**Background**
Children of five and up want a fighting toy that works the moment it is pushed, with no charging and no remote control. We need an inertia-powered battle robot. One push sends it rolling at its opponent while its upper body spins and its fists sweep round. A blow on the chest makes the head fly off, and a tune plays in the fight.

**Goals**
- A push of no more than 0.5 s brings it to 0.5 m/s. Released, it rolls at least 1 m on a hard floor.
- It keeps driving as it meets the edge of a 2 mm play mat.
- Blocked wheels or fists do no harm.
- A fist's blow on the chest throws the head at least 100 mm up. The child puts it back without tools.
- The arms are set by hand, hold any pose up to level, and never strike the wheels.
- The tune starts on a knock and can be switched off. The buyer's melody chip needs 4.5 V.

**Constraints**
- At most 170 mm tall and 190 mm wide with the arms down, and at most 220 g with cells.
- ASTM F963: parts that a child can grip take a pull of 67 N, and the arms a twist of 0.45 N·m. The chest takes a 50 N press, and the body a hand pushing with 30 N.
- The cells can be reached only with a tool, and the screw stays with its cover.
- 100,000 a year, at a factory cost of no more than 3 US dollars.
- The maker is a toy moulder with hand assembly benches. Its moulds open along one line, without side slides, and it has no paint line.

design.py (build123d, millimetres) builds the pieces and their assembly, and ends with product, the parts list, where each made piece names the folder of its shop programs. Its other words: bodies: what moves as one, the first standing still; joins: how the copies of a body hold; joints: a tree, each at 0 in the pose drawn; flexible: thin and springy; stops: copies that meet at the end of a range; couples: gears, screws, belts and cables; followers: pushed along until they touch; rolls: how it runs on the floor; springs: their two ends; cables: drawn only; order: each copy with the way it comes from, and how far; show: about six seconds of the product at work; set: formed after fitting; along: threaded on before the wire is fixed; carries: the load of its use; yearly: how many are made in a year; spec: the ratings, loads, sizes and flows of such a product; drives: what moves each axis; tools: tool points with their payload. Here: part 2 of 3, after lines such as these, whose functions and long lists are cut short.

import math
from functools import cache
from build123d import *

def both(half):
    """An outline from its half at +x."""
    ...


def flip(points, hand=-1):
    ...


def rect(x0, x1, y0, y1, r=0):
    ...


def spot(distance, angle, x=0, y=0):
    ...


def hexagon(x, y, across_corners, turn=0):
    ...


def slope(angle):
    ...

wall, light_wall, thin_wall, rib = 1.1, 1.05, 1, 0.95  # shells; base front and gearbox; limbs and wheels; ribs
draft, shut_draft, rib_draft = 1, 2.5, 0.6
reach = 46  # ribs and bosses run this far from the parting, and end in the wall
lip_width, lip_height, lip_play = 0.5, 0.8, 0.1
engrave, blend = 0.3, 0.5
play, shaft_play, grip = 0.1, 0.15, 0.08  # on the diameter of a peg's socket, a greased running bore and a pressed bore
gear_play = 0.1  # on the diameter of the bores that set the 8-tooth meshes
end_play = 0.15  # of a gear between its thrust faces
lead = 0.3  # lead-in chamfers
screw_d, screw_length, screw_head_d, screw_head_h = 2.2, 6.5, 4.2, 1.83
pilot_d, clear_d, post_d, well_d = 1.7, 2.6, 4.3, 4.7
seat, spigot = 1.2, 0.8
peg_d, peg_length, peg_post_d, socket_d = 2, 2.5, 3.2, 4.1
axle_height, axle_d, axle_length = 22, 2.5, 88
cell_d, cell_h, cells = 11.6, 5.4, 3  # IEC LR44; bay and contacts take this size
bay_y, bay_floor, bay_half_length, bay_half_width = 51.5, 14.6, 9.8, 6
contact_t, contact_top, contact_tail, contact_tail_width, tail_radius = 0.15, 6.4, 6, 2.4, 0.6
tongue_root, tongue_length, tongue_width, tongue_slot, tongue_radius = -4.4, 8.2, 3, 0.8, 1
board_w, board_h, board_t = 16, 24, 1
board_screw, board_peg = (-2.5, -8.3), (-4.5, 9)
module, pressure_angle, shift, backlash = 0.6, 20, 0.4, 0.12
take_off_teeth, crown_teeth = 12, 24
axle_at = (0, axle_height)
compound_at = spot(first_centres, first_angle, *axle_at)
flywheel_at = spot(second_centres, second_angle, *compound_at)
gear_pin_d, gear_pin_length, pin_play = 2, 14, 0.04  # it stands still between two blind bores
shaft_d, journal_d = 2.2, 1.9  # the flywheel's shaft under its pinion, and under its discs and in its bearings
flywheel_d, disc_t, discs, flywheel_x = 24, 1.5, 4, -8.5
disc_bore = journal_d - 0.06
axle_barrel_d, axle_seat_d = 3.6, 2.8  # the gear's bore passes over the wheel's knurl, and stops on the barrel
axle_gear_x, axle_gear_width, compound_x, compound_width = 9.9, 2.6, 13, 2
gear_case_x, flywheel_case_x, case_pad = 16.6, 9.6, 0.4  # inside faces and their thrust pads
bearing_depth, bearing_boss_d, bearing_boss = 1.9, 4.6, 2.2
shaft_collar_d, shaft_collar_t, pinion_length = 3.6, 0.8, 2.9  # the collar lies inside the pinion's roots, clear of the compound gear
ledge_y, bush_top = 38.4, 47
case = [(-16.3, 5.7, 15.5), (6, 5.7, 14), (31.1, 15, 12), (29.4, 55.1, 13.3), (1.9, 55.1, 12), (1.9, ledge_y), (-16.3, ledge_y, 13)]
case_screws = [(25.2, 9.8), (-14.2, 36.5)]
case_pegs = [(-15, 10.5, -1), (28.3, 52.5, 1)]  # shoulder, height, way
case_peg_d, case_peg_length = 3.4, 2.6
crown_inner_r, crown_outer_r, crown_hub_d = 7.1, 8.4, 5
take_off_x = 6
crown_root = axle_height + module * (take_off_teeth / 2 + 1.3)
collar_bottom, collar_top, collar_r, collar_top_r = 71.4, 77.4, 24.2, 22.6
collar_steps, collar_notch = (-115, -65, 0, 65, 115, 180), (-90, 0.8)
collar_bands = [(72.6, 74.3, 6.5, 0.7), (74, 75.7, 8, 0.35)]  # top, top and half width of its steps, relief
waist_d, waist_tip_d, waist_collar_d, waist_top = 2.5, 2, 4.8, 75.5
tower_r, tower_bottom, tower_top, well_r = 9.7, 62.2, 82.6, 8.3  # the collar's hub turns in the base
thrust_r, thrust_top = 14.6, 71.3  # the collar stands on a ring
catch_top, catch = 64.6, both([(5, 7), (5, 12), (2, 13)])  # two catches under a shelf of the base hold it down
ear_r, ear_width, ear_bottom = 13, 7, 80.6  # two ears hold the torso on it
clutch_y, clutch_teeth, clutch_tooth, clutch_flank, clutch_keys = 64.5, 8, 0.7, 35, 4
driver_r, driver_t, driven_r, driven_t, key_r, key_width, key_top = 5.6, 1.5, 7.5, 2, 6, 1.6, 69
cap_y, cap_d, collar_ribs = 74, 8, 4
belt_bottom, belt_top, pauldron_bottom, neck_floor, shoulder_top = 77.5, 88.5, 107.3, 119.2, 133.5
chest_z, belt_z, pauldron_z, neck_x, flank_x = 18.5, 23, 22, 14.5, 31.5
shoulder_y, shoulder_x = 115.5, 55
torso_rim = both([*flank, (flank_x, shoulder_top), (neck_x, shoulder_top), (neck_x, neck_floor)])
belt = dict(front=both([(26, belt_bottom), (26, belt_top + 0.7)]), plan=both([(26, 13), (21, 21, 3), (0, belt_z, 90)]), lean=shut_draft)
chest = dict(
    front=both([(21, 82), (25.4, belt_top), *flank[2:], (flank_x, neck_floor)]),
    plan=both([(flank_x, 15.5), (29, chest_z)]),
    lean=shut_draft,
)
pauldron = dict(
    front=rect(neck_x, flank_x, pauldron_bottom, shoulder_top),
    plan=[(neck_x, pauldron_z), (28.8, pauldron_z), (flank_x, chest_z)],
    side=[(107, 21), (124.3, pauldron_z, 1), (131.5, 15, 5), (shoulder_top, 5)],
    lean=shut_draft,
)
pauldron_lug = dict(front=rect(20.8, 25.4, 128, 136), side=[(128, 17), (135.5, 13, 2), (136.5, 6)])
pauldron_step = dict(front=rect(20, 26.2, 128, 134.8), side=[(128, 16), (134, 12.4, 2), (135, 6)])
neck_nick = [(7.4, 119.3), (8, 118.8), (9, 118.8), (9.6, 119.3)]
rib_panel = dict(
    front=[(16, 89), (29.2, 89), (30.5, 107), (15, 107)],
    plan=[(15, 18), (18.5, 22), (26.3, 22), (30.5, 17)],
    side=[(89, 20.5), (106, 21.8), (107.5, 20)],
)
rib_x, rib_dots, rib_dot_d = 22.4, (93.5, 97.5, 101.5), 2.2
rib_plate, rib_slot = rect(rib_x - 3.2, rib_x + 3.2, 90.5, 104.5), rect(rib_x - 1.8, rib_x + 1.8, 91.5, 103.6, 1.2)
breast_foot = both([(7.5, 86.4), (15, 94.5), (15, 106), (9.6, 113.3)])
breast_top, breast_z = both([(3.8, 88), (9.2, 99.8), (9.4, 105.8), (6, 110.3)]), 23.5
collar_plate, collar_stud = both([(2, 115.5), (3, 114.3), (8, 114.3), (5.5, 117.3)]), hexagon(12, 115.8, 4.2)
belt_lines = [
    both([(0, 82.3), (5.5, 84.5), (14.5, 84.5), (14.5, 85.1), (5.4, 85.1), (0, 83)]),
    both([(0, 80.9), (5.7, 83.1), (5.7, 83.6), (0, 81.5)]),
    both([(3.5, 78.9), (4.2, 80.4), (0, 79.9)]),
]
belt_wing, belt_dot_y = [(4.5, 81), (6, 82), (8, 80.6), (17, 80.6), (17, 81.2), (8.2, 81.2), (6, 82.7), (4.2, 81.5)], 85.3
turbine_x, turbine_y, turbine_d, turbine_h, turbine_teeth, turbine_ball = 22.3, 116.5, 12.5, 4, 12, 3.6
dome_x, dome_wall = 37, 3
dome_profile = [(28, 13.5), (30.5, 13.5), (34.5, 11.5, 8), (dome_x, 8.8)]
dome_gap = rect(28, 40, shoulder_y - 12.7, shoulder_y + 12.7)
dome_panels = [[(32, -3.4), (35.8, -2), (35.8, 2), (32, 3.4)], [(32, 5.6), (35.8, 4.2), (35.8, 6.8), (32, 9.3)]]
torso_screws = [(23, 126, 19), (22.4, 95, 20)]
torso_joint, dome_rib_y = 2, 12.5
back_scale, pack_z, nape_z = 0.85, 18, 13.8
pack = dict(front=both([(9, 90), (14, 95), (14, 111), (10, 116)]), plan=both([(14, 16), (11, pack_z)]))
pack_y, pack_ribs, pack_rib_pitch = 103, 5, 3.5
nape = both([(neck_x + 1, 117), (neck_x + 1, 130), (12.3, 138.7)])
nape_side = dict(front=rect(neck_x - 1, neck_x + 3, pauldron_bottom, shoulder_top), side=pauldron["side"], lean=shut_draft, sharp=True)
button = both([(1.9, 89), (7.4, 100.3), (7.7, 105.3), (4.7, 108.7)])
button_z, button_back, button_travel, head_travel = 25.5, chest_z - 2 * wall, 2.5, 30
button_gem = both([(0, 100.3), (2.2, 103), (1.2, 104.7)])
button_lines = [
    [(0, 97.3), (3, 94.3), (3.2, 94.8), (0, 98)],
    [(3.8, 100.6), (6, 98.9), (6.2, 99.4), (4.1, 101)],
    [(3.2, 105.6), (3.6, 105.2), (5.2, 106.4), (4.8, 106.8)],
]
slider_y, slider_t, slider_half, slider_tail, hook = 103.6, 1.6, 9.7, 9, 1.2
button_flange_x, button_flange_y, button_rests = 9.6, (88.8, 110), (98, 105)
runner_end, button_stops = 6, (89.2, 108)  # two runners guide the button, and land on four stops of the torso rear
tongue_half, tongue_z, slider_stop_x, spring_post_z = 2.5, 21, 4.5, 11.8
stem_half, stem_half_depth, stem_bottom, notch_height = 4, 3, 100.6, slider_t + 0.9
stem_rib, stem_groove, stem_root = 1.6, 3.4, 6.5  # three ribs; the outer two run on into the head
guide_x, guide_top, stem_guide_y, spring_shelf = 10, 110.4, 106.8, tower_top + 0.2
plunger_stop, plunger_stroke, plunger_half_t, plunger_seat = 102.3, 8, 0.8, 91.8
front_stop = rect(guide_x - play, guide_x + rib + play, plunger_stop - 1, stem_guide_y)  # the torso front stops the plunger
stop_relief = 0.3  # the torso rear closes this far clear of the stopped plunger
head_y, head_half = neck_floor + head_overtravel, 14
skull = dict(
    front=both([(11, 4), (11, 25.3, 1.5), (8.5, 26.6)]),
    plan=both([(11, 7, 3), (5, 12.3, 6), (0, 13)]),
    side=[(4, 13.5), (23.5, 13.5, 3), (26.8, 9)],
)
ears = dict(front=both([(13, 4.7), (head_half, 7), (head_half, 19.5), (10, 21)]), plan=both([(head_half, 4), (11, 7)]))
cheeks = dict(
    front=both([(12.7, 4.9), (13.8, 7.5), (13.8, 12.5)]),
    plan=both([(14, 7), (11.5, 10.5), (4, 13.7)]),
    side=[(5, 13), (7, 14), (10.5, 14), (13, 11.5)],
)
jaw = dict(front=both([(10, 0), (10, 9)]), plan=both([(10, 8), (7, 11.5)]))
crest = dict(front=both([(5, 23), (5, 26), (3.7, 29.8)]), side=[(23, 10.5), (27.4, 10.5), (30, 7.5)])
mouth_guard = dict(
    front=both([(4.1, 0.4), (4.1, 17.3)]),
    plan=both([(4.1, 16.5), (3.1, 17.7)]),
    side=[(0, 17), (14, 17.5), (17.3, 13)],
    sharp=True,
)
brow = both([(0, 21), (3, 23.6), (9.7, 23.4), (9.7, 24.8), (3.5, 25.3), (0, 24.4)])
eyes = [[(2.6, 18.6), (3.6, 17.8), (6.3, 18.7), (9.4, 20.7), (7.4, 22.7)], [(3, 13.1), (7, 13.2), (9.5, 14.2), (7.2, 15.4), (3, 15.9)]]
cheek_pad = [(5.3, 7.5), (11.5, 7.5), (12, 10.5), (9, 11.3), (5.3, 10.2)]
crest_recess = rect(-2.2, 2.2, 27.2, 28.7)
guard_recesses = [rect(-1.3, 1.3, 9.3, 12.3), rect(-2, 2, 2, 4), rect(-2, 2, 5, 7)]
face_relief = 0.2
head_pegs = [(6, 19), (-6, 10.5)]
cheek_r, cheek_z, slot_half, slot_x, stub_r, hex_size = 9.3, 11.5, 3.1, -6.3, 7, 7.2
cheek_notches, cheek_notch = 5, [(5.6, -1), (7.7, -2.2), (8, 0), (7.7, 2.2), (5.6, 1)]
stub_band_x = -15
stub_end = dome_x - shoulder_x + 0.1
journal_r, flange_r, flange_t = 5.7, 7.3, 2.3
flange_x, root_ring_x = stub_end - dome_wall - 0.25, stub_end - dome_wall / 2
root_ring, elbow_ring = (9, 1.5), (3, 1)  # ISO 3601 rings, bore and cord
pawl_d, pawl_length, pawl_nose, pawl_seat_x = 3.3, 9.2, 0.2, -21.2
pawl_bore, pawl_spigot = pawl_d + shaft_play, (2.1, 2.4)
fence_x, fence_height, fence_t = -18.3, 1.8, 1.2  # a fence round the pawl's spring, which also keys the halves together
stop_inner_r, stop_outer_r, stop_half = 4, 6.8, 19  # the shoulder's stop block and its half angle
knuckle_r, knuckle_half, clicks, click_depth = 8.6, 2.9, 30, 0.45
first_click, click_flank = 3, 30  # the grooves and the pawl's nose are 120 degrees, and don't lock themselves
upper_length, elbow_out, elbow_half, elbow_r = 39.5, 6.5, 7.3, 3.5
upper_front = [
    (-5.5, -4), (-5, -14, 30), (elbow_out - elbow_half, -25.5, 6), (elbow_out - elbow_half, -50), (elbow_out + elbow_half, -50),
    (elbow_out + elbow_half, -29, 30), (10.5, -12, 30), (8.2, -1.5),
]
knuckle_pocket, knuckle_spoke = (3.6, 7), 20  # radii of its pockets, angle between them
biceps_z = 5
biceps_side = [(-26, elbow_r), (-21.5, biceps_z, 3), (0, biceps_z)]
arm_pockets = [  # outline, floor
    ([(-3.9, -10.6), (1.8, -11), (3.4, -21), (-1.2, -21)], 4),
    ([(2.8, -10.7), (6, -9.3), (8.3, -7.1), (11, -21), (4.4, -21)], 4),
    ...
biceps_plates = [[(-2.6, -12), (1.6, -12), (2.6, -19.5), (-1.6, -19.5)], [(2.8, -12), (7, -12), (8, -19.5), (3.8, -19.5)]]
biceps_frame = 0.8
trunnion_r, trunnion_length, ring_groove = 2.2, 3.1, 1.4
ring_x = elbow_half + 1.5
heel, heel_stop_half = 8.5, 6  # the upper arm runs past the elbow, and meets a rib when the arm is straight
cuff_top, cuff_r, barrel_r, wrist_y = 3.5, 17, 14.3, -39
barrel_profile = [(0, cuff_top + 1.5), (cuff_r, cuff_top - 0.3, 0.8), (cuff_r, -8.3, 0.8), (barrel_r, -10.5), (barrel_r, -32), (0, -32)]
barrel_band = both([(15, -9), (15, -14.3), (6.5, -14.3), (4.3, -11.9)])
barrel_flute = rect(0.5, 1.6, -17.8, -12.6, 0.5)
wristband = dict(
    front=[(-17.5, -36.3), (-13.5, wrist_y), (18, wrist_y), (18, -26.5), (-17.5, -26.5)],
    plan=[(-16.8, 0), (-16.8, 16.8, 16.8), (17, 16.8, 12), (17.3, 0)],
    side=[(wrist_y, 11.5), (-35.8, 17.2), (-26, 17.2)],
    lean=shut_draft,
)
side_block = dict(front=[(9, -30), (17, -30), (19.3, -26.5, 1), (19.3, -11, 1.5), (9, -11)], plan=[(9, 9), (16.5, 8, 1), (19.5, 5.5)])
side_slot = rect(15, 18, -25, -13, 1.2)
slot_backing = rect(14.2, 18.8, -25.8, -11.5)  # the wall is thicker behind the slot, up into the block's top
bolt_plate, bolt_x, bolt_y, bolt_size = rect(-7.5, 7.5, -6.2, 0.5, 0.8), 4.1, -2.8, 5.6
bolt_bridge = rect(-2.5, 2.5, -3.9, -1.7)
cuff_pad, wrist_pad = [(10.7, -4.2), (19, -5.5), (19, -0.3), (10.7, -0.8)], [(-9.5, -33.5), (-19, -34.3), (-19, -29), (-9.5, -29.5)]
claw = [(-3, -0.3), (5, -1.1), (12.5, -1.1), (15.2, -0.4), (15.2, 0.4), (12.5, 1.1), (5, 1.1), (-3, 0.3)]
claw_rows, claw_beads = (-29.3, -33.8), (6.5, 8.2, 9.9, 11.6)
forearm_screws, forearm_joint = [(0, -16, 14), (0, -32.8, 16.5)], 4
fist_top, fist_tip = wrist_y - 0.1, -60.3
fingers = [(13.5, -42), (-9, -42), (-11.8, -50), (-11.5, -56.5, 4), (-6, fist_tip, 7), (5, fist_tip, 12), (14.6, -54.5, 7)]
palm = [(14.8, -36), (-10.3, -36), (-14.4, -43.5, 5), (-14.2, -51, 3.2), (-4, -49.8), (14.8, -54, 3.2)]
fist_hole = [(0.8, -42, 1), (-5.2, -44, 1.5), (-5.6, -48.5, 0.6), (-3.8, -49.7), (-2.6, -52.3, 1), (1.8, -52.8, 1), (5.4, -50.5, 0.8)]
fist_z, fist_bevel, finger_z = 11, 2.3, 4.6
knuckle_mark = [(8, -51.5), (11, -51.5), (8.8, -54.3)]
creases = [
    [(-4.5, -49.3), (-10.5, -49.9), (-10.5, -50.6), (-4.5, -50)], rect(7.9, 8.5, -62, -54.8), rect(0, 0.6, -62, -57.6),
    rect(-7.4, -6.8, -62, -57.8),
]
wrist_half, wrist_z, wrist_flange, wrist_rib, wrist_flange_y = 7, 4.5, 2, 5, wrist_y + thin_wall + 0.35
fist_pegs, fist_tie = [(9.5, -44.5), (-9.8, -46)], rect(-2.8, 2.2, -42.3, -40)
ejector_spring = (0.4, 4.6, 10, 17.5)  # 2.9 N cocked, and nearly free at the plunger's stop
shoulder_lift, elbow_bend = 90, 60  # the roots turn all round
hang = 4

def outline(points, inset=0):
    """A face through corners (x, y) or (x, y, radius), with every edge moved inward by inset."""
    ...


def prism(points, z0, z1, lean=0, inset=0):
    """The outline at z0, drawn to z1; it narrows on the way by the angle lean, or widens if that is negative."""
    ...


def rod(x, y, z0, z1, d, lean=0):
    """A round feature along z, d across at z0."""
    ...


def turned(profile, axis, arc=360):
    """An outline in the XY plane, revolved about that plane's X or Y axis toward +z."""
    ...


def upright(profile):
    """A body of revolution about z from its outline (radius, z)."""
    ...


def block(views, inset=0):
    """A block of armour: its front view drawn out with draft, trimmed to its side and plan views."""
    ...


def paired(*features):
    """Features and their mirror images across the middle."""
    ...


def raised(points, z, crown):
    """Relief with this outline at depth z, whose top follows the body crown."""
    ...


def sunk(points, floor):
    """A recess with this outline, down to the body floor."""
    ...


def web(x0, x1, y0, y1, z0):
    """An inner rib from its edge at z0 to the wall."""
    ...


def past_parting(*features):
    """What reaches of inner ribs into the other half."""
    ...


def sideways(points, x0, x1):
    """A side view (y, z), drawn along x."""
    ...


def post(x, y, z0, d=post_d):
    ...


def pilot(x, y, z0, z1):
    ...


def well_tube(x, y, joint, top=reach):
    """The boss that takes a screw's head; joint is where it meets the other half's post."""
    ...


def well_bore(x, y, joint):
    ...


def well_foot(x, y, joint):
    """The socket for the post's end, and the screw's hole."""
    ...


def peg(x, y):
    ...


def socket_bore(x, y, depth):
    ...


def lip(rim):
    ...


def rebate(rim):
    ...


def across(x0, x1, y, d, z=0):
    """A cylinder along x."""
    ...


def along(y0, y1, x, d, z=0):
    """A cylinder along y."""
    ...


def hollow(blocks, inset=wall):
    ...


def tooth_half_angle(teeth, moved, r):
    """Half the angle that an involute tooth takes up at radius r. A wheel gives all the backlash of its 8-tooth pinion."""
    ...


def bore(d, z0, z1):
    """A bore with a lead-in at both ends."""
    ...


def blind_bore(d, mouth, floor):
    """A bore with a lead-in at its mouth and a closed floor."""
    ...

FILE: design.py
def crown_section(r):
    """A crown tooth at radius r: the rack that the take-off pinion would roll on there."""
    rolling = r * take_off_teeth / crown_teeth
    lean = math.tan(math.acos(module * take_off_teeth / 2 * math.cos(math.radians(pressure_angle)) / rolling))
    half = math.pi * r / crown_teeth - rolling * math.radians(tooth_half_angle(take_off_teeth, 0, rolling)) - backlash
    level = axle_height + rolling - crown_root
    tip = max(-2.1 * module, level - (half - 0.13) / lean)
    return Plane.YZ.offset(r) * outline(both([(half + (tip - level) * lean, tip), (half + (0.1 - level) * lean, 0.1)]))


def make_crown_gear():
    """The roots of its teeth lie on z = 0, and the teeth point down."""
    top = ledge_y - light_wall - 0.25 - crown_root
    with BuildPart() as tooth:
        loft([crown_section(crown_inner_r), crown_section(crown_outer_r)], ruled=True)
    with BuildPart() as gear:
        add(upright([
            (0, -1.2), (crown_hub_d / 2 - 0.2, -1.2), (crown_hub_d / 2, 0), (crown_outer_r + 0.3, 0), (crown_outer_r + 0.3, 1.4),
            (crown_hub_d / 2 + 0.2, 1.4, 0.6), (crown_hub_d / 2, top), (0, top),
        ]))
        with PolarLocations(0, crown_teeth):
            add(tooth.part)
        add(blind_bore(waist_d - grip, top, 0), mode=Mode.SUBTRACT)
    return gear.part


def shaft_profile(start, *steps):
    """Half the section of a headed shaft that begins at start; each step is a diameter and the place where it ends."""
    starts = [start, *(end for _, end in steps)]
    (r0, z0), *middle, (r1, z1) = [(d / 2, z) for (d, end), begin in zip(steps, starts) for z in (begin, end)]
    return [(0, z0), (r0 - lead, z0), (r0, z0 + lead), *middle, (r1, z1 - lead), (r1 - lead, z1), (0, z1)]


# Under each pressed gear, disc and wheel is a knurl, 0.1 over its seat; no bore crosses a knurl but its own. Drawn plain
axle_seat_end = gear_case_x - case_pad - 0.5
axle_profile = shaft_profile(
    -axle_length / 2, (axle_d, case_pad + end_play - flywheel_case_x), (axle_barrel_d, take_off_x),
    (axle_seat_d, axle_seat_end), (axle_d, axle_length / 2),
)
shaft_collar_x = gear_case_x - case_pad - end_play - shaft_collar_t
pinion_x = shaft_collar_x - pinion_length
flywheel_shaft_profile = shaft_profile(
    -flywheel_case_x - bearing_depth, (journal_d, flywheel_x + discs * disc_t), (shaft_d, shaft_collar_x),
    (shaft_collar_d, shaft_collar_x + shaft_collar_t), (journal_d, gear_case_x + bearing_depth),
)
driver_foot = bush_top + 1
waist_shaft_profile = shaft_profile(
    crown_root, (waist_d, bush_top), (waist_collar_d, driver_foot), (waist_d, clutch_y - 0.5), (waist_tip_d, waist_top),
)


def make_axle():
    return upright(axle_profile)


def make_flywheel_shaft():
    return upright(flywheel_shaft_profile)


def make_waist_shaft():
    return upright(waist_shaft_profile)


def make_flywheel_disc():
    with BuildPart() as disc:
        with BuildSketch():
            Circle(flywheel_d / 2)
            Circle(disc_bore / 2, mode=Mode.SUBTRACT)
        extrude(amount=disc_t)
    return disc.part


def case_bearings(hand):
    return flip([axle_at, flywheel_at] if hand > 0 else [axle_at, flywheel_at, compound_at], hand)


@cache
def case_skin(hand):
    """Outside of a gearbox half: hand is 1 for the flywheel's half, whose x points ahead, and -1 for the gears' half."""
    depth = (flywheel_case_x if hand > 0 else gear_case_x) + light_wall
    ear_top = screw_length + 0.5 if hand > 0 else seat + spigot
    with BuildPart() as skin:
        add(prism(flip(case, hand), 0, depth, draft))
        add([rod(x, y, depth, depth + bearing_boss, bearing_boss_d, shut_draft) for x, y in case_bearings(hand)])
        add(turned([(0, ledge_y - 0.5), (3, ledge_y - 0.5), (3, bush_top - 0.1), (2.5, bush_top), (0, bush_top)], Axis.Y, -180))
        for shoulder, y, way in case_pegs:
            r, end = case_peg_d / 2, shoulder + way * (case_peg_length - 0.2)
            profile = [
                (shoulder - way * 7.5, 0), (shoulder - way * 7.5, r + 0.9), (shoulder, r + 0.9), (shoulder, r),
                (end - way * lead, r), (end, r - lead), (end, 0),
            ]
            add(turned(flip(profile, hand), Axis.X, 180).moved(Pos(0, y)))
        # Ears for the screws, each tied to the wall
        for x, y in case_screws:
            add(rod(hand * x, y, 0, ear_top, post_d + 0.4 if hand > 0 else well_d + 2 * rib, rib_draft))
            toward = math.degrees(math.atan2(compound_at[1] - y, hand * (compound_at[0] / 2 - x)))
            add(prism(rect(0, 4.5, -1.2, 1.2), 0, ear_top, rib_draft).moved(Pos(hand * x, y) * Rot(0, 0, toward)))
    return skin.part


def case_half(hand):
    depth = flywheel_case_x if hand > 0 else gear_case_x
    pad = depth - case_pad
    with BuildPart() as room:
        add(prism(flip(case, hand), 0, depth, draft, light_wall))
        add([post(x, y, pad, bearing_boss_d - 0.2) for x, y in case_bearings(hand)], mode=Mode.SUBTRACT)
    with BuildPart() as half:
        add(case_skin(hand))
        add(room.part, mode=Mode.SUBTRACT)
        add([
            bore(axle_d + shaft_play, pad, depth + light_wall + bearing_boss).moved(Pos(0, axle_height)),
            along(ledge_y - 2, bush_top + 1, 0, waist_d + shaft_play),
        ], mode=Mode.SUBTRACT)
        add(blind_bearing(*case_bearings(hand)[1], pad, depth + bearing_depth + 2 * play, journal_d + gear_play), mode=Mode.SUBTRACT)
    return half.part


def blind_bearing(x, y, mouth, floor, d):
    return blind_bore(d, mouth, floor).moved(Pos(x, y))


def post_hollow():
    return rod(*compound_at, flywheel_case_x + light_wall, -1, gear_pin_d, rib_draft)


def make_flywheel_case():
    post_end = -(axle_gear_x - 0.55)
    with BuildPart() as half:
        add(case_half(1))
        # The post that carries the compound gear's pin
        add(rod(*compound_at, post_end, flywheel_case_x, 3.8, -0.5))
        pin_end = gear_pin_length - gear_case_x - bearing_depth
        add(blind_bearing(*compound_at, post_end, pin_end + 2 * play, gear_pin_d + pin_play), mode=Mode.SUBTRACT)
        add(post_hollow(), mode=Mode.SUBTRACT)
        add([rod(x, y, -spigot, 0, post_d) for x, y in case_screws])
        add([pilot(x, y, -spigot, screw_length - 1) for x, y in case_screws], mode=Mode.SUBTRACT)
    return half.part


def make_gear_case():
    with BuildPart() as half:
        add(case_half(-1))
        add([well_foot(-x, y, spigot) for x, y in case_screws], mode=Mode.SUBTRACT)
        pin_seat = blind_bearing(*case_bearings(-1)[2], gear_case_x - case_pad, gear_case_x + bearing_depth, gear_pin_d + pin_play)
        add(pin_seat, mode=Mode.SUBTRACT)
    return half.part


# Waist; z is the height above the floor


def collar_band(top, step_top, step_half, proud, more_steps=()):
    """A raised band round the collar's skirt, with steps in its upper edge."""
    foot, inner = collar_r - collar_bands[0][3], collar_top_r - 0.5
    lean = (foot - collar_top_r) / (collar_top - collar_bottom)
    skirt = [
        (inner, collar_bottom),
        (foot + proud, collar_bottom),
        (foot + proud - lean * (step_top - collar_bottom), step_top),
        (inner, step_top),
    ]
    with BuildPart() as band:
        add(rod(0, 0, collar_bottom, top, 3 * collar_r))
        for angle, half in [*((angle, step_half) for angle in collar_steps), *more_steps]:
            add(Plane.YZ.rotated((0, 0, angle)) * prism(both([(half + 1.5, top - 0.1), (half, step_top)]), tower_r, collar_r + 5))
        add(upright(skirt), mode=Mode.INTERSECT)
    return band.part


def ear():
    return rect(tower_r - 1, ear_r, -ear_width / 2, ear_width / 2)


def ear_windows():
    hub = rod(0, 0, collar_top - 2, tower_top, 2 * tower_r + 0.02, -rib_draft)
    return paired(prism(ear(), ear_bottom, collar_top - 2, -shut_draft) - hub)


def catch_windows():
    """Above each catch the hub narrows upward, and everywhere else below the collar's top downward."""
    foot = tower_r - (collar_top - thin_wall - catch_top) * slope(rib_draft)
    window = prism(catch, catch_top, tower_top, -shut_draft) - rod(0, 0, catch_top, tower_top, 2 * foot, rib_draft)
    return [window, window.mirror(Plane.XZ)]


def collar_well():
    """The hub's bore, narrowest at the top of its keys."""
    return upright([(0, tower_bottom), (well_r + 0.07, tower_bottom), (well_r, key_top), (well_r + 0.13, tower_top), (0, tower_top)])


def make_waist_collar():
    under, foot = collar_top - thin_wall, collar_r - collar_bands[0][3]
    profile = [
        (0, tower_bottom), (tower_r - (under - tower_bottom) * slope(rib_draft), tower_bottom), (tower_r, under),
        (thrust_r - 0.1, under), (thrust_r, thrust_top), (thrust_r + thin_wall, thrust_top), (thrust_r + thin_wall + 0.1, under),
        (collar_top_r - thin_wall, under), (foot - thin_wall, collar_bottom),
        (foot, collar_bottom), (collar_top_r, collar_top, 0.5), (tower_r, collar_top),
        (tower_r - (tower_top - collar_top) * slope(rib_draft), tower_top), (0, tower_top),
    ]
    key = rect(key_r, well_r + 0.8, -key_width / 2, key_width / 2)
    with BuildPart() as collar:
        revolve(Plane.XZ * outline(profile), Axis.Z)
        add([collar_band(*collar_bands[0]), collar_band(*collar_bands[1], [collar_notch])])
        with PolarLocations(0, collar_ribs, 180 / collar_ribs):
            add(prism(rect(tower_r - 0.5, collar_top_r - 0.2, -rib / 2, rib / 2), collar_bottom + 1, under, -rib_draft))
        with PolarLocations(0, 2):
            add([prism(ear(), collar_top, tower_top, rib_draft), prism(catch, tower_bottom, catch_top)])
        add(ear_windows() + catch_windows(), mode=Mode.SUBTRACT)
        add(collar_well(), mode=Mode.SUBTRACT)
        # Keys for the driven clutch disc, pointed below
        with PolarLocations(0, clutch_keys, 180 / clutch_keys):
            point = tower_bottom + 1.2
            add([prism(key, key_top, point, rib_draft), prism(key, point, tower_bottom + 0.2, 20, (key_top - point) * slope(rib_draft))])
    return collar.part


def clutch_vee(r0, r1, land):
    """A radial tooth or groove with sloping flanks; land is half the width of its flat tip."""
    foot = (clutch_tooth + play) / slope(clutch_flank)
    return Plane.YZ * prism(both([(foot, -play), (land, clutch_tooth - land * slope(clutch_flank))]), r0, r1)


def make_clutch_driver():
    """Its toothed face is z = 0; its hub stands on the shaft's collar."""
    bottom, hub = driver_foot - clutch_y, waist_collar_d / 2
    with BuildPart() as disc:
        add(upright([(0, bottom), (hub - 0.1, bottom), (hub + 0.1, -driver_t, 0.5), (driver_r, -driver_t), (driver_r, 0), (0, 0)]))
        with PolarLocations(0, clutch_teeth):
            add(clutch_vee(3.3, driver_r - 0.3, 0.15))
        add(bore(waist_d - grip, bottom, 0), mode=Mode.SUBTRACT)
    return disc.part


def make_clutch_follower():
    """Its grooved face is z = 0; a hub on top centres the spring."""
    with BuildPart() as disc:
        add(upright([(0, 0), (driven_r, 0), (driven_r, driven_t), (2.6, driven_t), (2.5, driven_t + 2.5), (0, driven_t + 2.5)]))
        with PolarLocations(0, clutch_teeth):
            add(clutch_vee(3.1, driver_r - 0.1, 0), mode=Mode.SUBTRACT)
        with PolarLocations(0, clutch_keys, 180 / clutch_keys):
            add(prism(rect(key_r - 0.2, driven_r + 1, -key_width / 2 - play, key_width / 2 + play), 0, driven_t), mode=Mode.SUBTRACT)
        add(bore(waist_tip_d + shaft_play, 0, driven_t + 2.5), mode=Mode.SUBTRACT)
    return disc.part


def make_retaining_cap():
    """The spring bears on z = 0. The shaft's end meets the floor of the bore, which sets the clutch."""
    floor, skirt = waist_top - cap_y, -2.5
    top = floor + 1.2
    with BuildPart() as cap:
        add(upright([(0, skirt), (2.5, skirt), (2.6, 0), (cap_d / 2, 0), (cap_d / 2, 1.3), (2.3, 1.3), (2.2, top), (0, top)]))
        add(blind_bore(waist_tip_d - grip, skirt, floor), mode=Mode.SUBTRACT)
    return cap.part


# Torso


def flatter(views, depth):
    return {**views, **{name: [(u, z * depth, *r) for u, z, *r in views[name]] for name in ("side", "plan") if name in views}}


def torso_bosses():
    return [(hand * x, y, depth) for x, y, depth in torso_screws for hand in (1, -1)]


def torso_ties(z):
    """Ribs across each shoulder block, under each dome, and from the lower screw bosses to the flanks and down to the collar's rim."""
    (x0, _, _), (x1, y1, _) = torso_screws
    ribs = [(neck_x, shoulder_y + dome_rib_y), (x0 + 2, shoulder_y - dome_rib_y), (x1, y1)]
    return paired(*(web(x, flank_x, y - rib / 2, y + rib / 2, z) for x, y in ribs), web(x1 - rib, x1, belt_bottom, y1, z))


def dome(inset=0):
    """The shoulder dome at +x, or with an inset the floor of its panels."""
    profile = [(26, -3), (26, dome_profile[0][1]), *dome_profile[1:], (dome_x + 0.25, 3), (dome_x + 0.25, -3)]
    half = outline(profile, inset) & outline(rect(0, 50, 0, 20))
    with BuildPart() as body:
        revolve(half, Axis.X, 180)
    return body.part.moved(Pos(0, shoulder_y))


def dome_room():
    x = dome_x - dome_wall
    return turned([(25, 0), (25, 12.2), (30.3, 12.2), (x - 0.3, 10.3), (x + 0.2, 0)], Axis.X, 180).moved(Pos(0, shoulder_y))


def breastplate(inset=0):
    with BuildPart() as body:
        loft(
            [
                Pos(0, 0, chest_z - inset) * outline(breast_foot, 1.7 * inset),
                Pos(0, 0, breast_z - inset) * outline(breast_top, 0.6 * inset),
            ],
            ruled=True,
        )
    return body.part


def turbine():
    """The round boss on each shoulder, standing on z = 0: a toothed ring about a ball."""
    r, ball = turbine_d / 2, turbine_ball / 2
    with BuildPart() as boss:
        add(upright([
            (0, -1), (r, -1), (r - 0.2, 1.5), (r - 1, turbine_h), (r - 1.9, turbine_h), (r - 2.6, 1), (ball + 0.1, 1),
            (ball, turbine_h + 0.3, ball - 0.1), (0, turbine_h + 0.3),
        ]))
        with PolarLocations(0, turbine_teeth, 180 / turbine_teeth):
            add(prism(rect(r - 2.5, r + 1, -0.5, 0.5), turbine_h - 0.6, turbine_h + 1), mode=Mode.SUBTRACT)
            add(prism(rect(r - 0.8, r + 1, -0.5, 0.5), 1.2, turbine_h), mode=Mode.SUBTRACT)
    return boss.part


@cache
def torso_skin(depth):
    """The outside that both halves of the torso have in common; the rear one is less deep."""
    with BuildPart() as skin:
        add([
            block(flatter(belt, depth)),
            block(flatter(chest, depth)),
            *paired(*(block(flatter(views, depth)) for views in (pauldron, pauldron_lug, pauldron_step)), dome()),
        ])
        panels = [
            [(x, shoulder_y + way * y) for x, y in panel] for panel, way in ((dome_panels[0], 1), (dome_panels[1], 1), (dome_panels[1], -1))
        ]
        add(paired(*(sunk(panel, dome(engrave)) for panel in panels)), mode=Mode.SUBTRACT)
    return skin.part


@cache
def torso_front_skin():
    with BuildPart() as skin:
        add([torso_skin(1), breastplate(), *paired(block(rib_panel))])
        add(paired(raised(rib_plate, 21, block(rib_panel, -0.6))))
        add(paired(sunk(rib_slot, block(rib_panel, -0.2))), mode=Mode.SUBTRACT)
        add(paired(*(rod(rib_x, y, chest_z, reach, rib_dot_d) - block(rib_panel, 0.2) for y in rib_dots)), mode=Mode.SUBTRACT)
        add([prism(collar_plate, chest_z, chest_z + 0.6, 25), *paired(prism(collar_stud, chest_z, chest_z + 0.7, 30))])
        add(paired(prism(neck_nick, chest_z - 1.5, chest_z + 1, -draft).moved(Pos(0, -chest_z * slope(shut_draft)))), mode=Mode.SUBTRACT)
        crown = block(belt, -0.4)
        add(
            [
                raised(line, belt_z, crown) for line in (*belt_lines, belt_wing, flip(belt_wing))
            ] + [rod(0, belt_dot_y, belt_z - 1, belt_z + 0.4, 1.8)]
        )
        add(paired(turbine().moved(Pos(turbine_x, turbine_y, pauldron_z - engrave))))
    return skin.part


@cache
def torso_rear_skin():
    with BuildPart() as skin:
        add([
            torso_skin(back_scale), block(pack), prism(nape, 0, nape_z + wall, shut_draft),
            *paired(block(flatter(nape_side, back_scale))),
        ])
        with BuildSketch(Plane.XY.offset(pack_z)):
            with Locations((0, pack_y)):
                with GridLocations(1, pack_rib_pitch, 1, pack_ribs):
                    SlotOverall(15, 1.6)
        extrude(amount=0.6, taper=20)
    return skin.part


def latch_ribs(slot_end):
    """Ribs that carry and key the collar's ears, and guide the button, the slider and the plunger."""
    x0, x1, r = guide_x, guide_x + rib, ejector_spring[1] / 2 + 0.3
    steps = [
        (belt_bottom, ear_bottom - play, 0),
        (ear_bottom - play, spring_shelf, ear_width / 2 + 0.05),
        (spring_shelf, slot_end, plunger_half_t + 0.15),
        (slot_end, guide_top + rib, 0),
    ]
    edge = [point for y0, y1, z in steps for point in ((y0, z), (y1, z))]
    guide = sideways([*edge, (guide_top + rib + 0.5, reach), (belt_bottom, reach)], 0, 20) & web(x0, x1, 70, 120, 0)
    return [*paired(guide), web(-rib / 2, rib / 2, spring_shelf, ejector_spring_y[0] + 2.5, r)]


def spring_cup():
    """A channel in the torso front that takes the whole foot of the ejector spring."""
    r, floor = ejector_spring[1] / 2 + 0.2, ejector_spring_y[0]
    return web(-r - rib, r + rib, spring_shelf, floor + 2.5, -r) - prism(rect(-r, r, floor - 0.06, floor + 5), -r, reach, rib_draft)


def stem_guide():
    """One unbroken rib behind the stem, up to the neck floor, so that its notch finds no edge to catch on; it begins with a ramp."""
    y, z = stem_guide_y, stem_half_depth + end_play
    side = [(y, z + 1), (y + 1.8, z), (neck_floor, z), (neck_floor, reach), (y - 0.5, reach)]
    return sideways(side, -rib, rib) & web(-rib / 2, rib / 2, 90, 130, z)


def root_openings():
    """Half bores for the shoulder roots, with a lead-in for their rubber rings."""
    x0, x1, r = dome_x - dome_wall - 0.5, dome_x + 2, journal_r + play
    mouth = [(shoulder_y + v, z) for v, z in both([(r + 0.4, 0), (r - 0.3, 1.4)])]
    return paired(across(x0, x1, shoulder_y, 2 * r), sideways(mouth, x0, x1))


def torso_notches():
    """Openings in the seam for the collar, the neck stem and the shoulder roots."""
    x, z = stem_half + end_play, stem_half_depth + end_play
    with BuildPart() as stem:
        plan = both([(x, -2), (x, z + 0.5), (rib / 2 + 0.2, z + 0.5), (rib / 2, z)])
        extrude(Plane.XZ.offset(1 - guide_top) * outline(plan), amount=neck_floor + 2 - guide_top, dir=(0, 1, 0))
    return [along(belt_bottom - 1, belt_bottom + 2, 0, 2 * tower_r + 0.3), stem.part, *root_openings()]


def torso_room(depth):
    with BuildPart() as room:
        add(hollow([flatter(views, depth) for views in (belt, chest, pauldron, pauldron_lug)]))
        add(dome_room())
        mirror(about=Plane.YZ)
    return room.part


def make_torso_front():
    ledge = button_flange_y[0] - 0.3
    with BuildPart() as room:
        add([torso_room(1), breastplate(wall), *paired(block(rib_panel, wall))])
        add([*latch_ribs(plunger_stop), spring_cup()], mode=Mode.SUBTRACT)
        # A shelf and a rib guide the neck stem
        add([
            web(-guide_x, guide_x, guide_top, guide_top + rib, 0),
            web(-rib / 2, rib / 2, guide_top + 0.5, neck_floor, stem_half_depth + end_play),
        ], mode=Mode.SUBTRACT)
        # Rests for the button's flange, and ledges under its runners
        add(paired(
            *(web(button_flange_x - 1.4, guide_x, y, y + rib, chest_z - wall) for y in button_rests),
            web(button_flange_x - 2.5, guide_x, ledge - rib, ledge, runner_end - button_travel),
        ), mode=Mode.SUBTRACT)
        add([post(x, y, torso_joint) for x, y, _ in torso_bosses()] + torso_ties(torso_joint + 1), mode=Mode.SUBTRACT)
    with BuildPart() as shell:
        add(torso_front_skin())
        add([room.part, prism(button, breast_z + 1, chest_z - wall, -shut_draft, -0.1)], mode=Mode.SUBTRACT)
        add(rebate(torso_rim).cut(*paired(prism(dome_gap, -1, 2), prism(front_stop, play, 2))), mode=Mode.SUBTRACT)
        add(spring_cup().split(Plane.XY.offset(lip_height + lip_play), Keep.BOTTOM))
        add([pilot(x, y, torso_joint, depth - 1.5) for x, y, depth in torso_bosses()] + torso_notches(), mode=Mode.SUBTRACT)
    return shell.part


def slider_shelves():
    """The slot in which the slider runs, flared at its mouth."""
    z, middle, half = stem_half_depth + 0.7, slider_y + slider_t / 2, slider_t / 2 + end_play
    mouth = sideways([(middle + v, depth) for v, depth in both([(half + 0.55, z - 0.1), (half - 0.2, z + 1.6)])], 0, guide_x)
    return [web(2.5, guide_x, y, y + rib, z) - mouth for y in (middle - half - rib, middle + half)]


def make_torso_rear():
    slider_stop = web(slider_stop_x, slider_stop_x + rib, slider_y - 0.3, slider_y + slider_t + 0.3, slider_tail + button_travel)
    stops = [web(button_flange_x - 2.5, button_flange_x + play, y, y + 1.6, button_travel - runner_end) for y in button_stops]
    stop_ties = [web(button_flange_x - 1, guide_x + 0.5, y, y + 1.6, plunger_half_t + 0.3) for y in button_stops]
    with BuildPart() as room:
        add([torso_room(back_scale), block(pack, wall)])
        add([
            *latch_ribs(plunger_stop + stop_relief), stem_guide(), *paired(*slider_shelves(), slider_stop, *stops, *stop_ties),
        ], mode=Mode.SUBTRACT)
        # Seat for the button's spring, and a pointed post that finds it as the halves close
        add([
            post(0, button_spring_y, button_spring_z[1], 5.4),
            rod(0, button_spring_y, button_spring_z[1], spring_post_z, 2.9, 15),
        ], mode=Mode.SUBTRACT)
        add([well_tube(x, y, -torso_joint) for x, y, _ in torso_bosses()] + torso_ties(2), mode=Mode.SUBTRACT)
    with BuildPart() as shell:
        add(torso_rear_skin())
        add([room.part, prism(rect(-neck_x, neck_x, neck_floor, 150), 0, nape_z, rib_draft)], mode=Mode.SUBTRACT)
        add(lip(torso_rim).cut(*paired(prism(dome_gap, -2, 2, inset=-0.2), prism(pauldron_lug["front"], -2, 2, inset=wall - play))))
        add([well_tube(x, y, -torso_joint, 0) for x, y, _ in torso_bosses()] + paired(*past_parting(*stops)))
        add([cut(x, y, -torso_joint) for x, y, _ in torso_bosses() for cut in (well_bore, well_foot)], mode=Mode.SUBTRACT)
        add(torso_notches(), mode=Mode.SUBTRACT)
    return shell.part


# Head release; the button is drawn in the torso's frame


def slider_tongue(z0, z1, half=tongue_half):
    return prism(rect(-half, half, slider_y, slider_y + slider_t), z0, z1)


def make_chest_button():
    face, floor = button_z - 0.9, button_z - 1.4
    with BuildPart() as cap:
        add(prism(button, button_back, face, draft, -0.1))
        add(prism(button, face, button_z, 50, (face - button_back) * slope(draft) - 0.1))
        add(prism(rect(-button_flange_x, button_flange_x, *button_flange_y), button_back, chest_z - wall))
        add(paired(prism(rect(button_flange_x - 1.25, button_flange_x, *button_flange_y), button_back, runner_end, rib_draft)))
        add(prism(button_gem, button_z, button_z + 0.5, 35))
        add(paired(*(prism(line, button_z - engrave, button_z) for line in button_lines)), mode=Mode.SUBTRACT)
        # Cored from behind, round the socket in which the spring keeps the slider's tongue seated
        socket = web(-tongue_half - 1, tongue_half + 1, slider_y - 1, 110, tongue_z - 4)
        add(prism(button, button_back, floor, draft, 1.15) - socket, mode=Mode.SUBTRACT)
        add([
            slider_tongue(tongue_z - 4, tongue_z, tongue_half - grip / 2),
            slider_tongue(tongue_z, floor, tongue_half - 1),
        ], mode=Mode.SUBTRACT)
    return cap.part


def make_latch_slider():
    """It lies flat on z = 0, with y toward the back and the neck's axis on the origin."""
    front, window, edge = 1.5 - button_back, stem_half + 0.4, stem_half_depth - hook
    plate = both([
        (tongue_half - lead, -tongue_z), (tongue_half, lead - tongue_z), (tongue_half, front, 1), (7, -7.5, 1), (7, -5.4),
        (slider_half - 0.1, -5.4, 1), (slider_half - 0.1, slider_tail, 1), (2.6, slider_tail), (2.6, button_spring_z[0]),
    ])
    with BuildPart() as slider:
        extrude(outline(plate), amount=slider_t)
        add(prism(rect(-window, window, -stem_half_depth - button_travel - 0.4, edge), 0, slider_t), mode=Mode.SUBTRACT)
        chamfer(slider.edges().filter_by(Axis.X).group_by(Axis.Z)[-1].sort_by_distance((0, edge, slider_t))[0], 0.7)
        tab_end = spring_post_z - button_travel - 0.3
        add(prism(both([(1.25, button_spring_z[0]), (1.25, tab_end - 1.2), (0.6, tab_end)]), 0, slider_t))
    return slider.part


def make_ejector_plunger():
    """Drawn cocked, with the spring's seat on y = 0."""
    shoulder, top, t = plunger_stop - plunger_stroke - plunger_seat, stem_bottom - plunger_seat, plunger_half_t
    leg, wing = guide_x - 0.1, guide_x + 2.5
    with BuildPart() as plunger:
        extrude(
            outline(both([(leg, 0), (leg, -5), (wing, -5), (wing, shoulder), (2.5, shoulder, 0.8), (2.5, top, 0.5)])),
            amount=t, both=True,
        )
        # Cheeks that run outside the guide ribs
        add(paired(prism(rect(guide_x + rib + 0.2, wing, -5, shoulder), -2.3, 2.3)))
        add([along(0, 1.3, 0, ejector_spring[1] + 0.2), turned([(0, 0), (1.7, 0), (1.7, -3.5), (1.2, -4.2), (0, -4.2)], Axis.Y)])
    return plunger.part

# Head


@cache
def head_skin():
    with BuildPart() as skin:
        add([block(views) for views in (skull, ears, jaw, crest)])
    return skin.part


@cache
def head_front_skin():
    with BuildPart() as skin:
        add([head_skin(), block(cheeks), block(mouth_guard)])
        add([raised(brow, 12, block(skull, -0.7)), *paired(raised(cheek_pad, 12, block(cheeks, -0.5)))])
        add(paired(*(sunk(eye, block(skull, face_relief)) - block(mouth_guard) for eye in eyes)), mode=Mode.SUBTRACT)
        add([
            sunk(recess, block(mouth_guard, face_relief)) for recess in guard_recesses
        ] + [sunk(crest_recess, block(crest, face_relief))], mode=Mode.SUBTRACT)
    return skin.part


def make_head_front():
    with BuildPart() as room:
        add(hollow([skull, ears, jaw, crest, cheeks, mouth_guard]))
        add([post(x, y, 0, socket_d) for x, y in head_pegs], mode=Mode.SUBTRACT)
    with BuildPart() as shell:
        add(head_front_skin())
        add(room.part, mode=Mode.SUBTRACT)
        add([socket_bore(x, y, 9) for x, y in head_pegs], mode=Mode.SUBTRACT)
        # The stem's root is bonded into this notch
        add(prism(rect(-stem_half - play, stem_half + play, -1, wall + 0.5), 0, stem_half_depth + play), mode=Mode.SUBTRACT)
    return shell.part


def stem_grooves():
    groove = rect(stem_rib / 2, stem_half - stem_rib, stem_bottom + 1.2 - head_y, 0)
    return paired(prism(groove, -stem_half_depth, stem_groove - stem_half_depth, draft))


def neck_stem():
    """The stem with its notch for the slider's hook, and the ramp that cocks it. Its whole section runs into the head's floor."""
    d, bottom, notch, floor = stem_half_depth, stem_bottom - head_y, slider_y - head_y, stem_half_depth - hook - 0.1
    side = [
        (wall, -d), (bottom + 0.5, -d), (bottom, 0.5 - d), (bottom, floor - 0.4), (notch - 0.6, d), (notch, d),
        (notch, floor), (notch + notch_height, floor), (notch + notch_height + 1, d), (0.6, d), (0.6, 0), (wall, 0),
    ]
    with BuildPart() as stem:
        add(sideways(side, -stem_half, stem_half))
        add(stem_grooves(), mode=Mode.SUBTRACT)
    return stem.part


def make_head_rear():
    gussets = paired(web(stem_half - 1.4, stem_half - 0.1, 0.5, stem_root, -stem_half_depth))
    with BuildPart() as room:
        add(hollow([skull, ears, jaw, crest]))
        add([post(-x, y, 0, peg_post_d) for x, y in head_pegs] + gussets, mode=Mode.SUBTRACT)
    with BuildPart() as shell:
        add(head_skin())
        add(room.part, mode=Mode.SUBTRACT)
        add([neck_stem(), *past_parting(*gussets), *(peg(-x, y) for x, y in head_pegs)])
    return shell.part


# Yoke halves; turned over, the same two serve both shoulders


@cache
def yoke_blank():
    ring_r, groove = root_ring[0] / 2 + 0.05, root_ring[1] + 0.45
    x0, x1, end = root_ring_x + groove / 2, root_ring_x - groove / 2, flange_x - flange_t
    neck = [
        (-5.5, 0), (-5.5, 8.4), (-8, 7.6, 5), (-11, stub_r, 6), (stub_band_x + 0.3, stub_r - 0.25), (stub_band_x, stub_r),
        (stub_end + 0.1, stub_r, 0.4), (stub_end + 0.15, journal_r),
    ]
    root = [
        (x0, journal_r), (x0 - 0.05, ring_r), (x1 + 0.05, ring_r), (x1, journal_r), (flange_x, journal_r),
        (flange_x - 0.1, flange_r), (end + 0.1, flange_r), (end - 0.3, 0),
    ]
    with BuildPart() as skin:
        add(turned([*neck, *root], Axis.X, 180))
        add(upright([(0, 0), (cheek_r + 0.25, 0), (cheek_r - 0.2, cheek_z, 1.2), (4, cheek_z + 0.5), (0, cheek_z + 0.5)]))
        with PolarLocations(0, cheek_notches):
            add(prism(cheek_notch, cheek_z - 0.05, cheek_z + 1), mode=Mode.SUBTRACT)
    return skin.part


def yoke_room():
    inner = cheek_r - thin_wall
    with BuildPart() as room:
        add(prism(rect(slot_x, 12, -12, 12), 0, slot_half, shut_draft))
        add([rod(0, 0, slot_half, cheek_z - wall, 2 * inner, draft), rod(0, 0, 0, slot_half, 2 * knuckle_r + 0.6)])
        add(turned(
            [(stub_end + wall, 0), (stub_end + wall + 0.2, stub_r - 2.8), (-14, stub_r - wall), (-10.9, stub_r - wall), (-10.6, 0)],
            Axis.X, 180,
        ))
        add(across(pawl_seat_x, -knuckle_r, 0, pawl_bore) & prism(rect(-30, 0, -5, 5), 0, 5))
    return room.part


def fence(grown=0):
    half = pawl_bore / 2 + fence_t + grown
    return rect(pawl_seat_x - fence_t - grown, fence_x + grown, -half, half)


def make_yoke_front():
    with BuildPart() as half:
        add(yoke_blank())
        add(prism(hexagon(0, 0, hex_size, 30), cheek_z + 0.5, cheek_z + 1.3, 15))
        add(rod(0, 0, cheek_z + 1.3, cheek_z + 0.9, 2.4, 45), mode=Mode.SUBTRACT)
        add(yoke_room(), mode=Mode.SUBTRACT)
        # The fence reaches past the parting, with a lead-in
        add([prism(fence(), 0, lead - fence_height), prism(fence(), lead - fence_height, -fence_height, 35)])
        add(prism(rect(pawl_seat_x, 0, -pawl_bore / 2, pawl_bore / 2), 0, -fence_height), mode=Mode.SUBTRACT)
        # The screw boss is the upper arm's pivot
        r, tip = post_d / 2, -slot_half - spigot
        add(upright([
            (0, tip), (r - lead, tip), (r, tip + lead), (r + 0.08, slot_half), (3.2, slot_half), (3.3, cheek_z - 1),
            (0, cheek_z - 1),
        ]))
        add(pilot(0, 0, tip, cheek_z - 1.3), mode=Mode.SUBTRACT)
    return half.part


def sector(r0, r1, start, end, height):
    """Part of a ring between two angles, drawn up from z = 0 with draft."""
    angles = (start, (start + end) / 2, end)
    outer, inner = [spot(r1, angle) for angle in angles], [spot(r0, angle) for angle in angles[::-1]]
    edges = [
        Edge.make_three_point_arc(*outer), Edge.make_line(outer[2], inner[0]), Edge.make_three_point_arc(*inner),
        Edge.make_line(inner[2], outer[0]),
    ]
    with BuildPart() as body:
        extrude(Face(Wire(edges)), amount=height, taper=rib_draft)
    return body.part


def make_yoke_rear():
    """Drawn like the front half, and fitted turned over about x."""
    joint, top = slot_half + spigot, cheek_z - 0.8
    stop = sector(stop_inner_r, stop_outer_r, 180 - stop_half, 180 + stop_half, top - 0.3)
    with BuildPart() as half:
        add(yoke_blank())
        add(yoke_room(), mode=Mode.SUBTRACT)
        add([
            well_tube(0, 0, joint, top),
            stop.mirror(Plane.XY.offset(top / 2)),
            prism(rect(0.5 - cheek_r, -2.8, -wall, wall), slot_half, top, -rib_draft),
        ])
        add([well_bore(0, 0, joint), well_foot(0, 0, joint), prism(fence(play / 2), 0, fence_height + play)], mode=Mode.SUBTRACT)
    return half.part


def make_detent_pawl():
    """The cone of its nose would end on the origin; the parallel body runs toward -x, and a spigot carries the spring."""
    r, rise, (spigot_d, spigot_length) = pawl_d / 2, slope(click_flank), pawl_spigot
    end = -pawl_length - spigot_length
    return turned([
        (-pawl_nose * rise, 0), (-pawl_nose * rise, pawl_nose), (-r * rise, r), (-pawl_length, r), (-pawl_length, spigot_d / 2),
        (end + lead, spigot_d / 2), (end, spigot_d / 2 - lead), (end, 0),
    ], Axis.X)


# Upper arm, as the left one


@cache
def upper_arm_skin():
    elbow = -upper_length
    with BuildPart() as limb:
        extrude(outline(upper_front), amount=elbow_r + 2.5, taper=draft)
        side = [(elbow - heel - 0.1, 0), (elbow - heel, elbow_r, 1), *biceps_side, (0, 0)]
        extrude(Plane.YZ.offset(-20) * outline(side), amount=40, dir=(1, 0, 0), mode=Mode.INTERSECT)
        # Thinned where the yoke's cheeks lie
        add(rod(0, 0, knuckle_half, 8, 2 * cheek_r + 0.9, -draft), mode=Mode.SUBTRACT)
        add(rod(0, 0, 0, knuckle_half, 2 * knuckle_r))
        mirror(about=Plane.XY)
        add([prism(plate, biceps_z, biceps_z + 0.5) for plate in biceps_plates])
        add([prism(plate, biceps_z + 0.2, biceps_z + 0.5, inset=biceps_frame) for plate in biceps_plates], mode=Mode.SUBTRACT)
        add([rod(*(sum(p[k] for p in plate) / 4 for k in (0, 1)), biceps_z + 0.2, biceps_z + 0.9, 2, 20) for plate in biceps_plates])
        # Detent grooves, one of them under the pawl in each position
        half = (click_depth + 0.2) / slope(click_flank)
        groove = prism([(knuckle_r - click_depth, 0), (knuckle_r + 0.2, -half), (knuckle_r + 0.2, half)], -knuckle_half, knuckle_half)
        with PolarLocations(0, clicks // 2, 180 - hang - first_click, -180):
            add(groove, mode=Mode.SUBTRACT)
        add(groove, rotation=(0, 0, 180 - hang), mode=Mode.SUBTRACT)
        # Trunnions with a groove for the friction ring
        ring_r, end, x0, x1 = elbow_ring[0] / 2, elbow_half + trunnion_length, ring_x - ring_groove / 2, ring_x + ring_groove / 2
        profile = both([
            (end, 0), (end, trunnion_r - lead), (end - lead, trunnion_r), (x1, trunnion_r), (x1, ring_r), (x0, ring_r),
            (x0, trunnion_r),
        ])
        add(turned(profile, Axis.X).moved(Pos(elbow_out, elbow)))
    return limb.part


def upper_arm():
    half = stop_half - 0.3
    lifted, hanging = 180 - hang - shoulder_lift - half, 180 - hang + half
    with BuildPart() as limb:
        add(upper_arm_skin())
        # Cored from behind; the ends of the first pocket are the shoulder's stops
        with Locations((0, 0, -knuckle_half)):
            add([
                sector(*knuckle_pocket, start, end, 2 * knuckle_half - thin_wall)
                for start, end in ((lifted, hanging), (hanging + knuckle_spoke, lifted - knuckle_spoke + 360))
            ], mode=Mode.SUBTRACT)
        for points, floor in arm_pockets:
            add(prism(points, -7, floor, draft), mode=Mode.SUBTRACT)
        add(bore(post_d + 0.3, -knuckle_half, knuckle_half), mode=Mode.SUBTRACT)
    return limb.part


def make_upper_arm_left():
    return upper_arm()


def make_upper_arm_right():
    return upper_arm().mirror(Plane.YZ)


# Forearm halves, as those whose outer side is +x


def barrel(inset=0):
    profile = [(-3, barrel_profile[0][1]), *barrel_profile, (-3, barrel_profile[-1][1])]
    with BuildPart() as body:
        revolve(outline(profile, inset) & outline(rect(0, 30, -50, 20)), Axis.Y, -180)
    return body.part


@cache
def forearm_skin():
    with BuildPart() as skin:
        add([barrel(), block(wristband), block(side_block)])
        crown = barrel(-0.5)
        add([raised(barrel_band, 12, along(wrist_y, 0, 0, 2 * (barrel_r + engrave))), *paired(raised(cuff_pad, 8, crown))])
        add(raised(wrist_pad, 8, block(wristband, -0.5)))
        add(sunk(side_slot, block(side_block, engrave / 2)), mode=Mode.SUBTRACT)
    return skin.part


@cache
def forearm_front_skin():
    with BuildPart() as skin:
        add([forearm_skin(), raised(bolt_plate, cuff_r, barrel(-0.4))])
        add([raised(bolt_bridge, cuff_r, barrel(-0.7)), *paired(raised(barrel_flute, barrel_r, barrel(-engrave)))])
        add(paired(raised(hexagon(bolt_x, bolt_y, bolt_size), cuff_r, barrel(-1))))
        add([raised([(x, y + row) for x, y in claw], cuff_r, block(wristband, -0.7)) for row in claw_rows])
        add([raised(rect(x - 0.5, x + 0.5, row - 1.4, row + 1.4), cuff_r, block(wristband, -1.1)) for row in claw_rows for x in claw_beads])
    return skin.part


def forearm_room(opening):
    """The hollow, with the trunnions' seats and the openings for the upper arm and the fist."""
    x0, beside_flange = elbow_half + 0.2, wrist_half + wrist_flange + 0.2
    with BuildPart() as room:
        add([barrel(thin_wall), block(wristband, thin_wall), block(side_block, thin_wall)])
        add(prism(slot_backing, 3, reach, -draft) - block(side_block, thin_wall + 0.25), mode=Mode.SUBTRACT)
        add(paired(
            web(x0, x0 + 2.3, -trunnion_r - thin_wall, cuff_top, 0),
            web(beside_flange, beside_flange + rib, wrist_y, wrist_y + wrist_rib, 0),
        ), mode=Mode.SUBTRACT)
        add(across(-x0 - trunnion_length, x0 + trunnion_length, 0, 2 * (trunnion_r + play)) & prism(rect(-20, 20, -5, 5), 0, 5))
        add([
            prism(rect(-x0, x0, 0, cuff_top + 2), 0, opening, rib_draft),
            prism(rect(-wrist_half - play, wrist_half + play, wrist_y - 1, wrist_y + 3), 0, wrist_z + play, rib_draft),
        ])
    return room.part


def forearm_front():
    bend = math.radians(elbow_bend)
    opening = elbow_r / math.cos(bend) + (cuff_top + play) * math.tan(bend)
    with BuildPart() as room:
        add(forearm_room(opening))
        add([post(x, y, forearm_joint) for x, y, _ in forearm_screws], mode=Mode.SUBTRACT)
        add(web(-heel_stop_half, heel_stop_half, 1 - heel, 1 - heel + rib, elbow_r), mode=Mode.SUBTRACT)
    with BuildPart() as half:
        add(forearm_front_skin())
        add([room.part, *(pilot(x, y, forearm_joint, depth - 1.3) for x, y, depth in forearm_screws)], mode=Mode.SUBTRACT)
    return half.part


def forearm_rear():
    with BuildPart() as room:
        add(forearm_room(elbow_r))
        add([well_tube(x, y, -forearm_joint) for x, y, _ in forearm_screws], mode=Mode.SUBTRACT)
    with BuildPart() as half:
        add(forearm_skin())
        add(room.part, mode=Mode.SUBTRACT)
        add([well_tube(x, y, -forearm_joint, 0) for x, y, _ in forearm_screws])
        add([cut(x, y, -forearm_joint) for x, y, _ in forearm_screws for cut in (well_bore, well_foot)], mode=Mode.SUBTRACT)
    return half.part


def make_forearm_front_left():
    return forearm_front()


def make_forearm_front_right():
    return forearm_front().mirror(Plane.YZ)


def make_forearm_rear_left():
    return forearm_rear().mirror(Plane.YZ)


def make_forearm_rear_right():
    return forearm_rear()


# Fist halves; each fist has one of either kind


def fist_opening(grown=0):
    """The hole through the fist, which flares toward the face."""
    flare = fist_z - 1.3
    with BuildPart() as hole:
        loft(
            [Pos(0, 0, z) * outline(fist_hole, -out - grown) for z, out in ((0, 0), (flare - grown / 2, 0.25), (fist_z + 0.2, 1.4))],
            ruled=True,
        )
    return hole.part


def fist_body(inset=0):
    """Fingers and palm, with a step between two fingers and a rounded edge to the face."""
    crown, brim, drop = fist_z - fist_bevel, fist_z - 0.3 * fist_bevel - 0.7 * inset, 0.3 * inset
    finger_levels = [
        (0, 0), (finger_z - 0.4 - drop, 0.1), (finger_z + 0.3 - drop, 0.7), (crown - drop, 0.8), (brim, 1.5 - drop / 2),
        (fist_z - inset, 2.9 - drop),
    ]
    palm_levels = [(0, 0), (crown - drop, 0.3), (brim, 1.05 - drop / 2), (fist_z - inset, 2.5 - drop)]
    with BuildPart() as body:
        loft([Pos(0, 0, z) * outline(fingers, inset + step) for z, step in finger_levels], ruled=True)
        loft([Pos(0, 0, z) * outline(palm, inset + step) for z, step in palm_levels], ruled=True)
        add(prism(rect(-30, 30, -70, fist_top), 0, fist_z, shut_draft, inset), mode=Mode.INTERSECT)
    return body.part


@cache
def fist_skin():
    y, under_skin = wrist_flange_y, fist_body(engrave / 2)
    with BuildPart() as skin:
        add([fist_body(), prism(knuckle_mark, fist_z - 0.8, fist_z + engrave)])
        add([fist_opening(), *(sunk(crease, under_skin) for crease in creases)], mode=Mode.SUBTRACT)
        # Wrist and its flange, which the forearm's halves close round
        add(prism(rect(-wrist_half, wrist_half, fist_top - 1, y + 0.5), 0, wrist_z, rib_draft))
        add(prism(rect(-wrist_half - wrist_flange, wrist_half + wrist_flange, y, y + rib + 0.1), 0, wrist_z - 0.2, rib_draft))
    return skin.part


def fist_half(post_size):
    with BuildPart() as room:
        add([
            fist_body(thin_wall + 0.05),
            prism(rect(-wrist_half, wrist_half, fist_top - 4, wrist_flange_y + thin_wall), 0, wrist_z - thin_wall, draft, thin_wall),
        ])
        add([
            fist_opening(thin_wall),
            prism(fist_tie, wrist_z - thin_wall, fist_z, -rib_draft),
            *(post(x, y, 0, post_size) for x, y in fist_pegs),
        ], mode=Mode.SUBTRACT)
    with BuildPart() as half:
        add(fist_skin())
        add(room.part, mode=Mode.SUBTRACT)
    return half.part


def make_fist_peg_half():
    with BuildPart() as half:
        add([fist_half(peg_post_d), *(peg(x, y) for x, y in fist_pegs)])
    return half.part


def make_fist_socket_half():
    with BuildPart() as half:
        add(fist_half(socket_d))
        add([socket_bore(x, y, fist_z - 2) for x, y in fist_pegs], mode=Mode.SUBTRACT)
    return half.part.mirror(Plane.YZ)


# Sound unit

contact_reach = bay_half_length - cells * cell_h / 2
contact_width = 2 * bay_half_width
tongue_angle = math.degrees(math.asin((contact_reach - contact_t - 0.03) / tongue_length))
tongue_bend = math.radians(tongue_angle) * (tongue_radius + 0.43 * contact_t)
contact_foot = cell_d / 2
contact_end = contact_foot + contact_tail
tail_bend_x = contact_foot + wall
tail_leg = contact_end - tail_bend_x - math.pi / 2 * (tail_radius + contact_t / 2)
contact_half = [
    (contact_tail_width / 2, contact_end, 0.5), (contact_tail_width / 2, contact_foot, 0.3),
    (contact_width / 2, contact_foot, 0.5), (contact_width / 2, -contact_top, 0.5),
]
contact_outline = [(x, y, r) for y, x, r in both(contact_half)]


def tongue_gap():
    """The U-shaped slot that frees the contact's tongue."""
    x0, x1, w, g = tongue_root - 0.5, tongue_root + tongue_bend + tongue_length, tongue_width / 2, tongue_slot
    half = [(x1, w, 0.6), (x0, w, 0.3), (x0, w + g, 0.3), (x1 + g, w + g, 0.6)]
    return [(x, way * y, r) for way, corners in ((1, half), (-1, half[::-1])) for x, y, r in corners]


def stamped_contact():
    """The cells' axis is z. They come in along +x, and ride up the tongue."""
    w, r, t, tip = tongue_width / 2, tongue_radius, contact_t, tongue_root + tongue_length
    with BuildPart() as contact:
        extrude(outline(contact_outline), amount=t)
        extrude(outline(tongue_gap()), amount=t, mode=Mode.SUBTRACT)
        add(prism(rect(tongue_root, tip + tongue_bend + 0.3, -w - 0.1, w + 0.1), 0, t), mode=Mode.SUBTRACT)
        hinge = Axis((tongue_root, 0, t + r), (0, -1, 0))
        revolve(Plane.YZ.offset(tongue_root) * outline(rect(-w, w, 0, t)), hinge, tongue_angle)
        add(prism([(tongue_root, -w), (tip, -w, 0.6), (tip, w, 0.6), (tongue_root, w)], 0, t).rotate(hinge, tongue_angle))
    return contact.part


def make_cell_contact():
    """Its tail is pushed through the bay's floor and bent over, which holds it and puts the solder joint clear of the plastic."""
    w, x, end = contact_tail_width / 2, tail_bend_x, tail_bend_x + tail_leg
    hinge = Axis((x, 0, -tail_radius), (0, 1, 0))
    with BuildPart() as contact:
        add(stamped_contact())
        split(bisect_by=Plane.YZ.offset(x), keep=Keep.BOTTOM)
        revolve(Plane.YZ.offset(x) * outline(rect(-w, w, 0, contact_t)), hinge, 90)
        add(prism([(x, -w), (end, -w, 0.5), (end, w, 0.5), (x, w)], 0, contact_t).rotate(hinge, 90))
    return contact.part


def make_sound_board():
    """Drawn without its parts"""
    with BuildPart() as board:
        with BuildSketch():
            Rectangle(board_w, board_h)
            with Locations(board_screw):
                Circle(clear_d / 2, mode=Mode.SUBTRACT)
            with Locations(board_peg):
                Circle(peg_d / 2 + play, mode=Mode.SUBTRACT)
        extrude(amount=board_t)
    return board.part
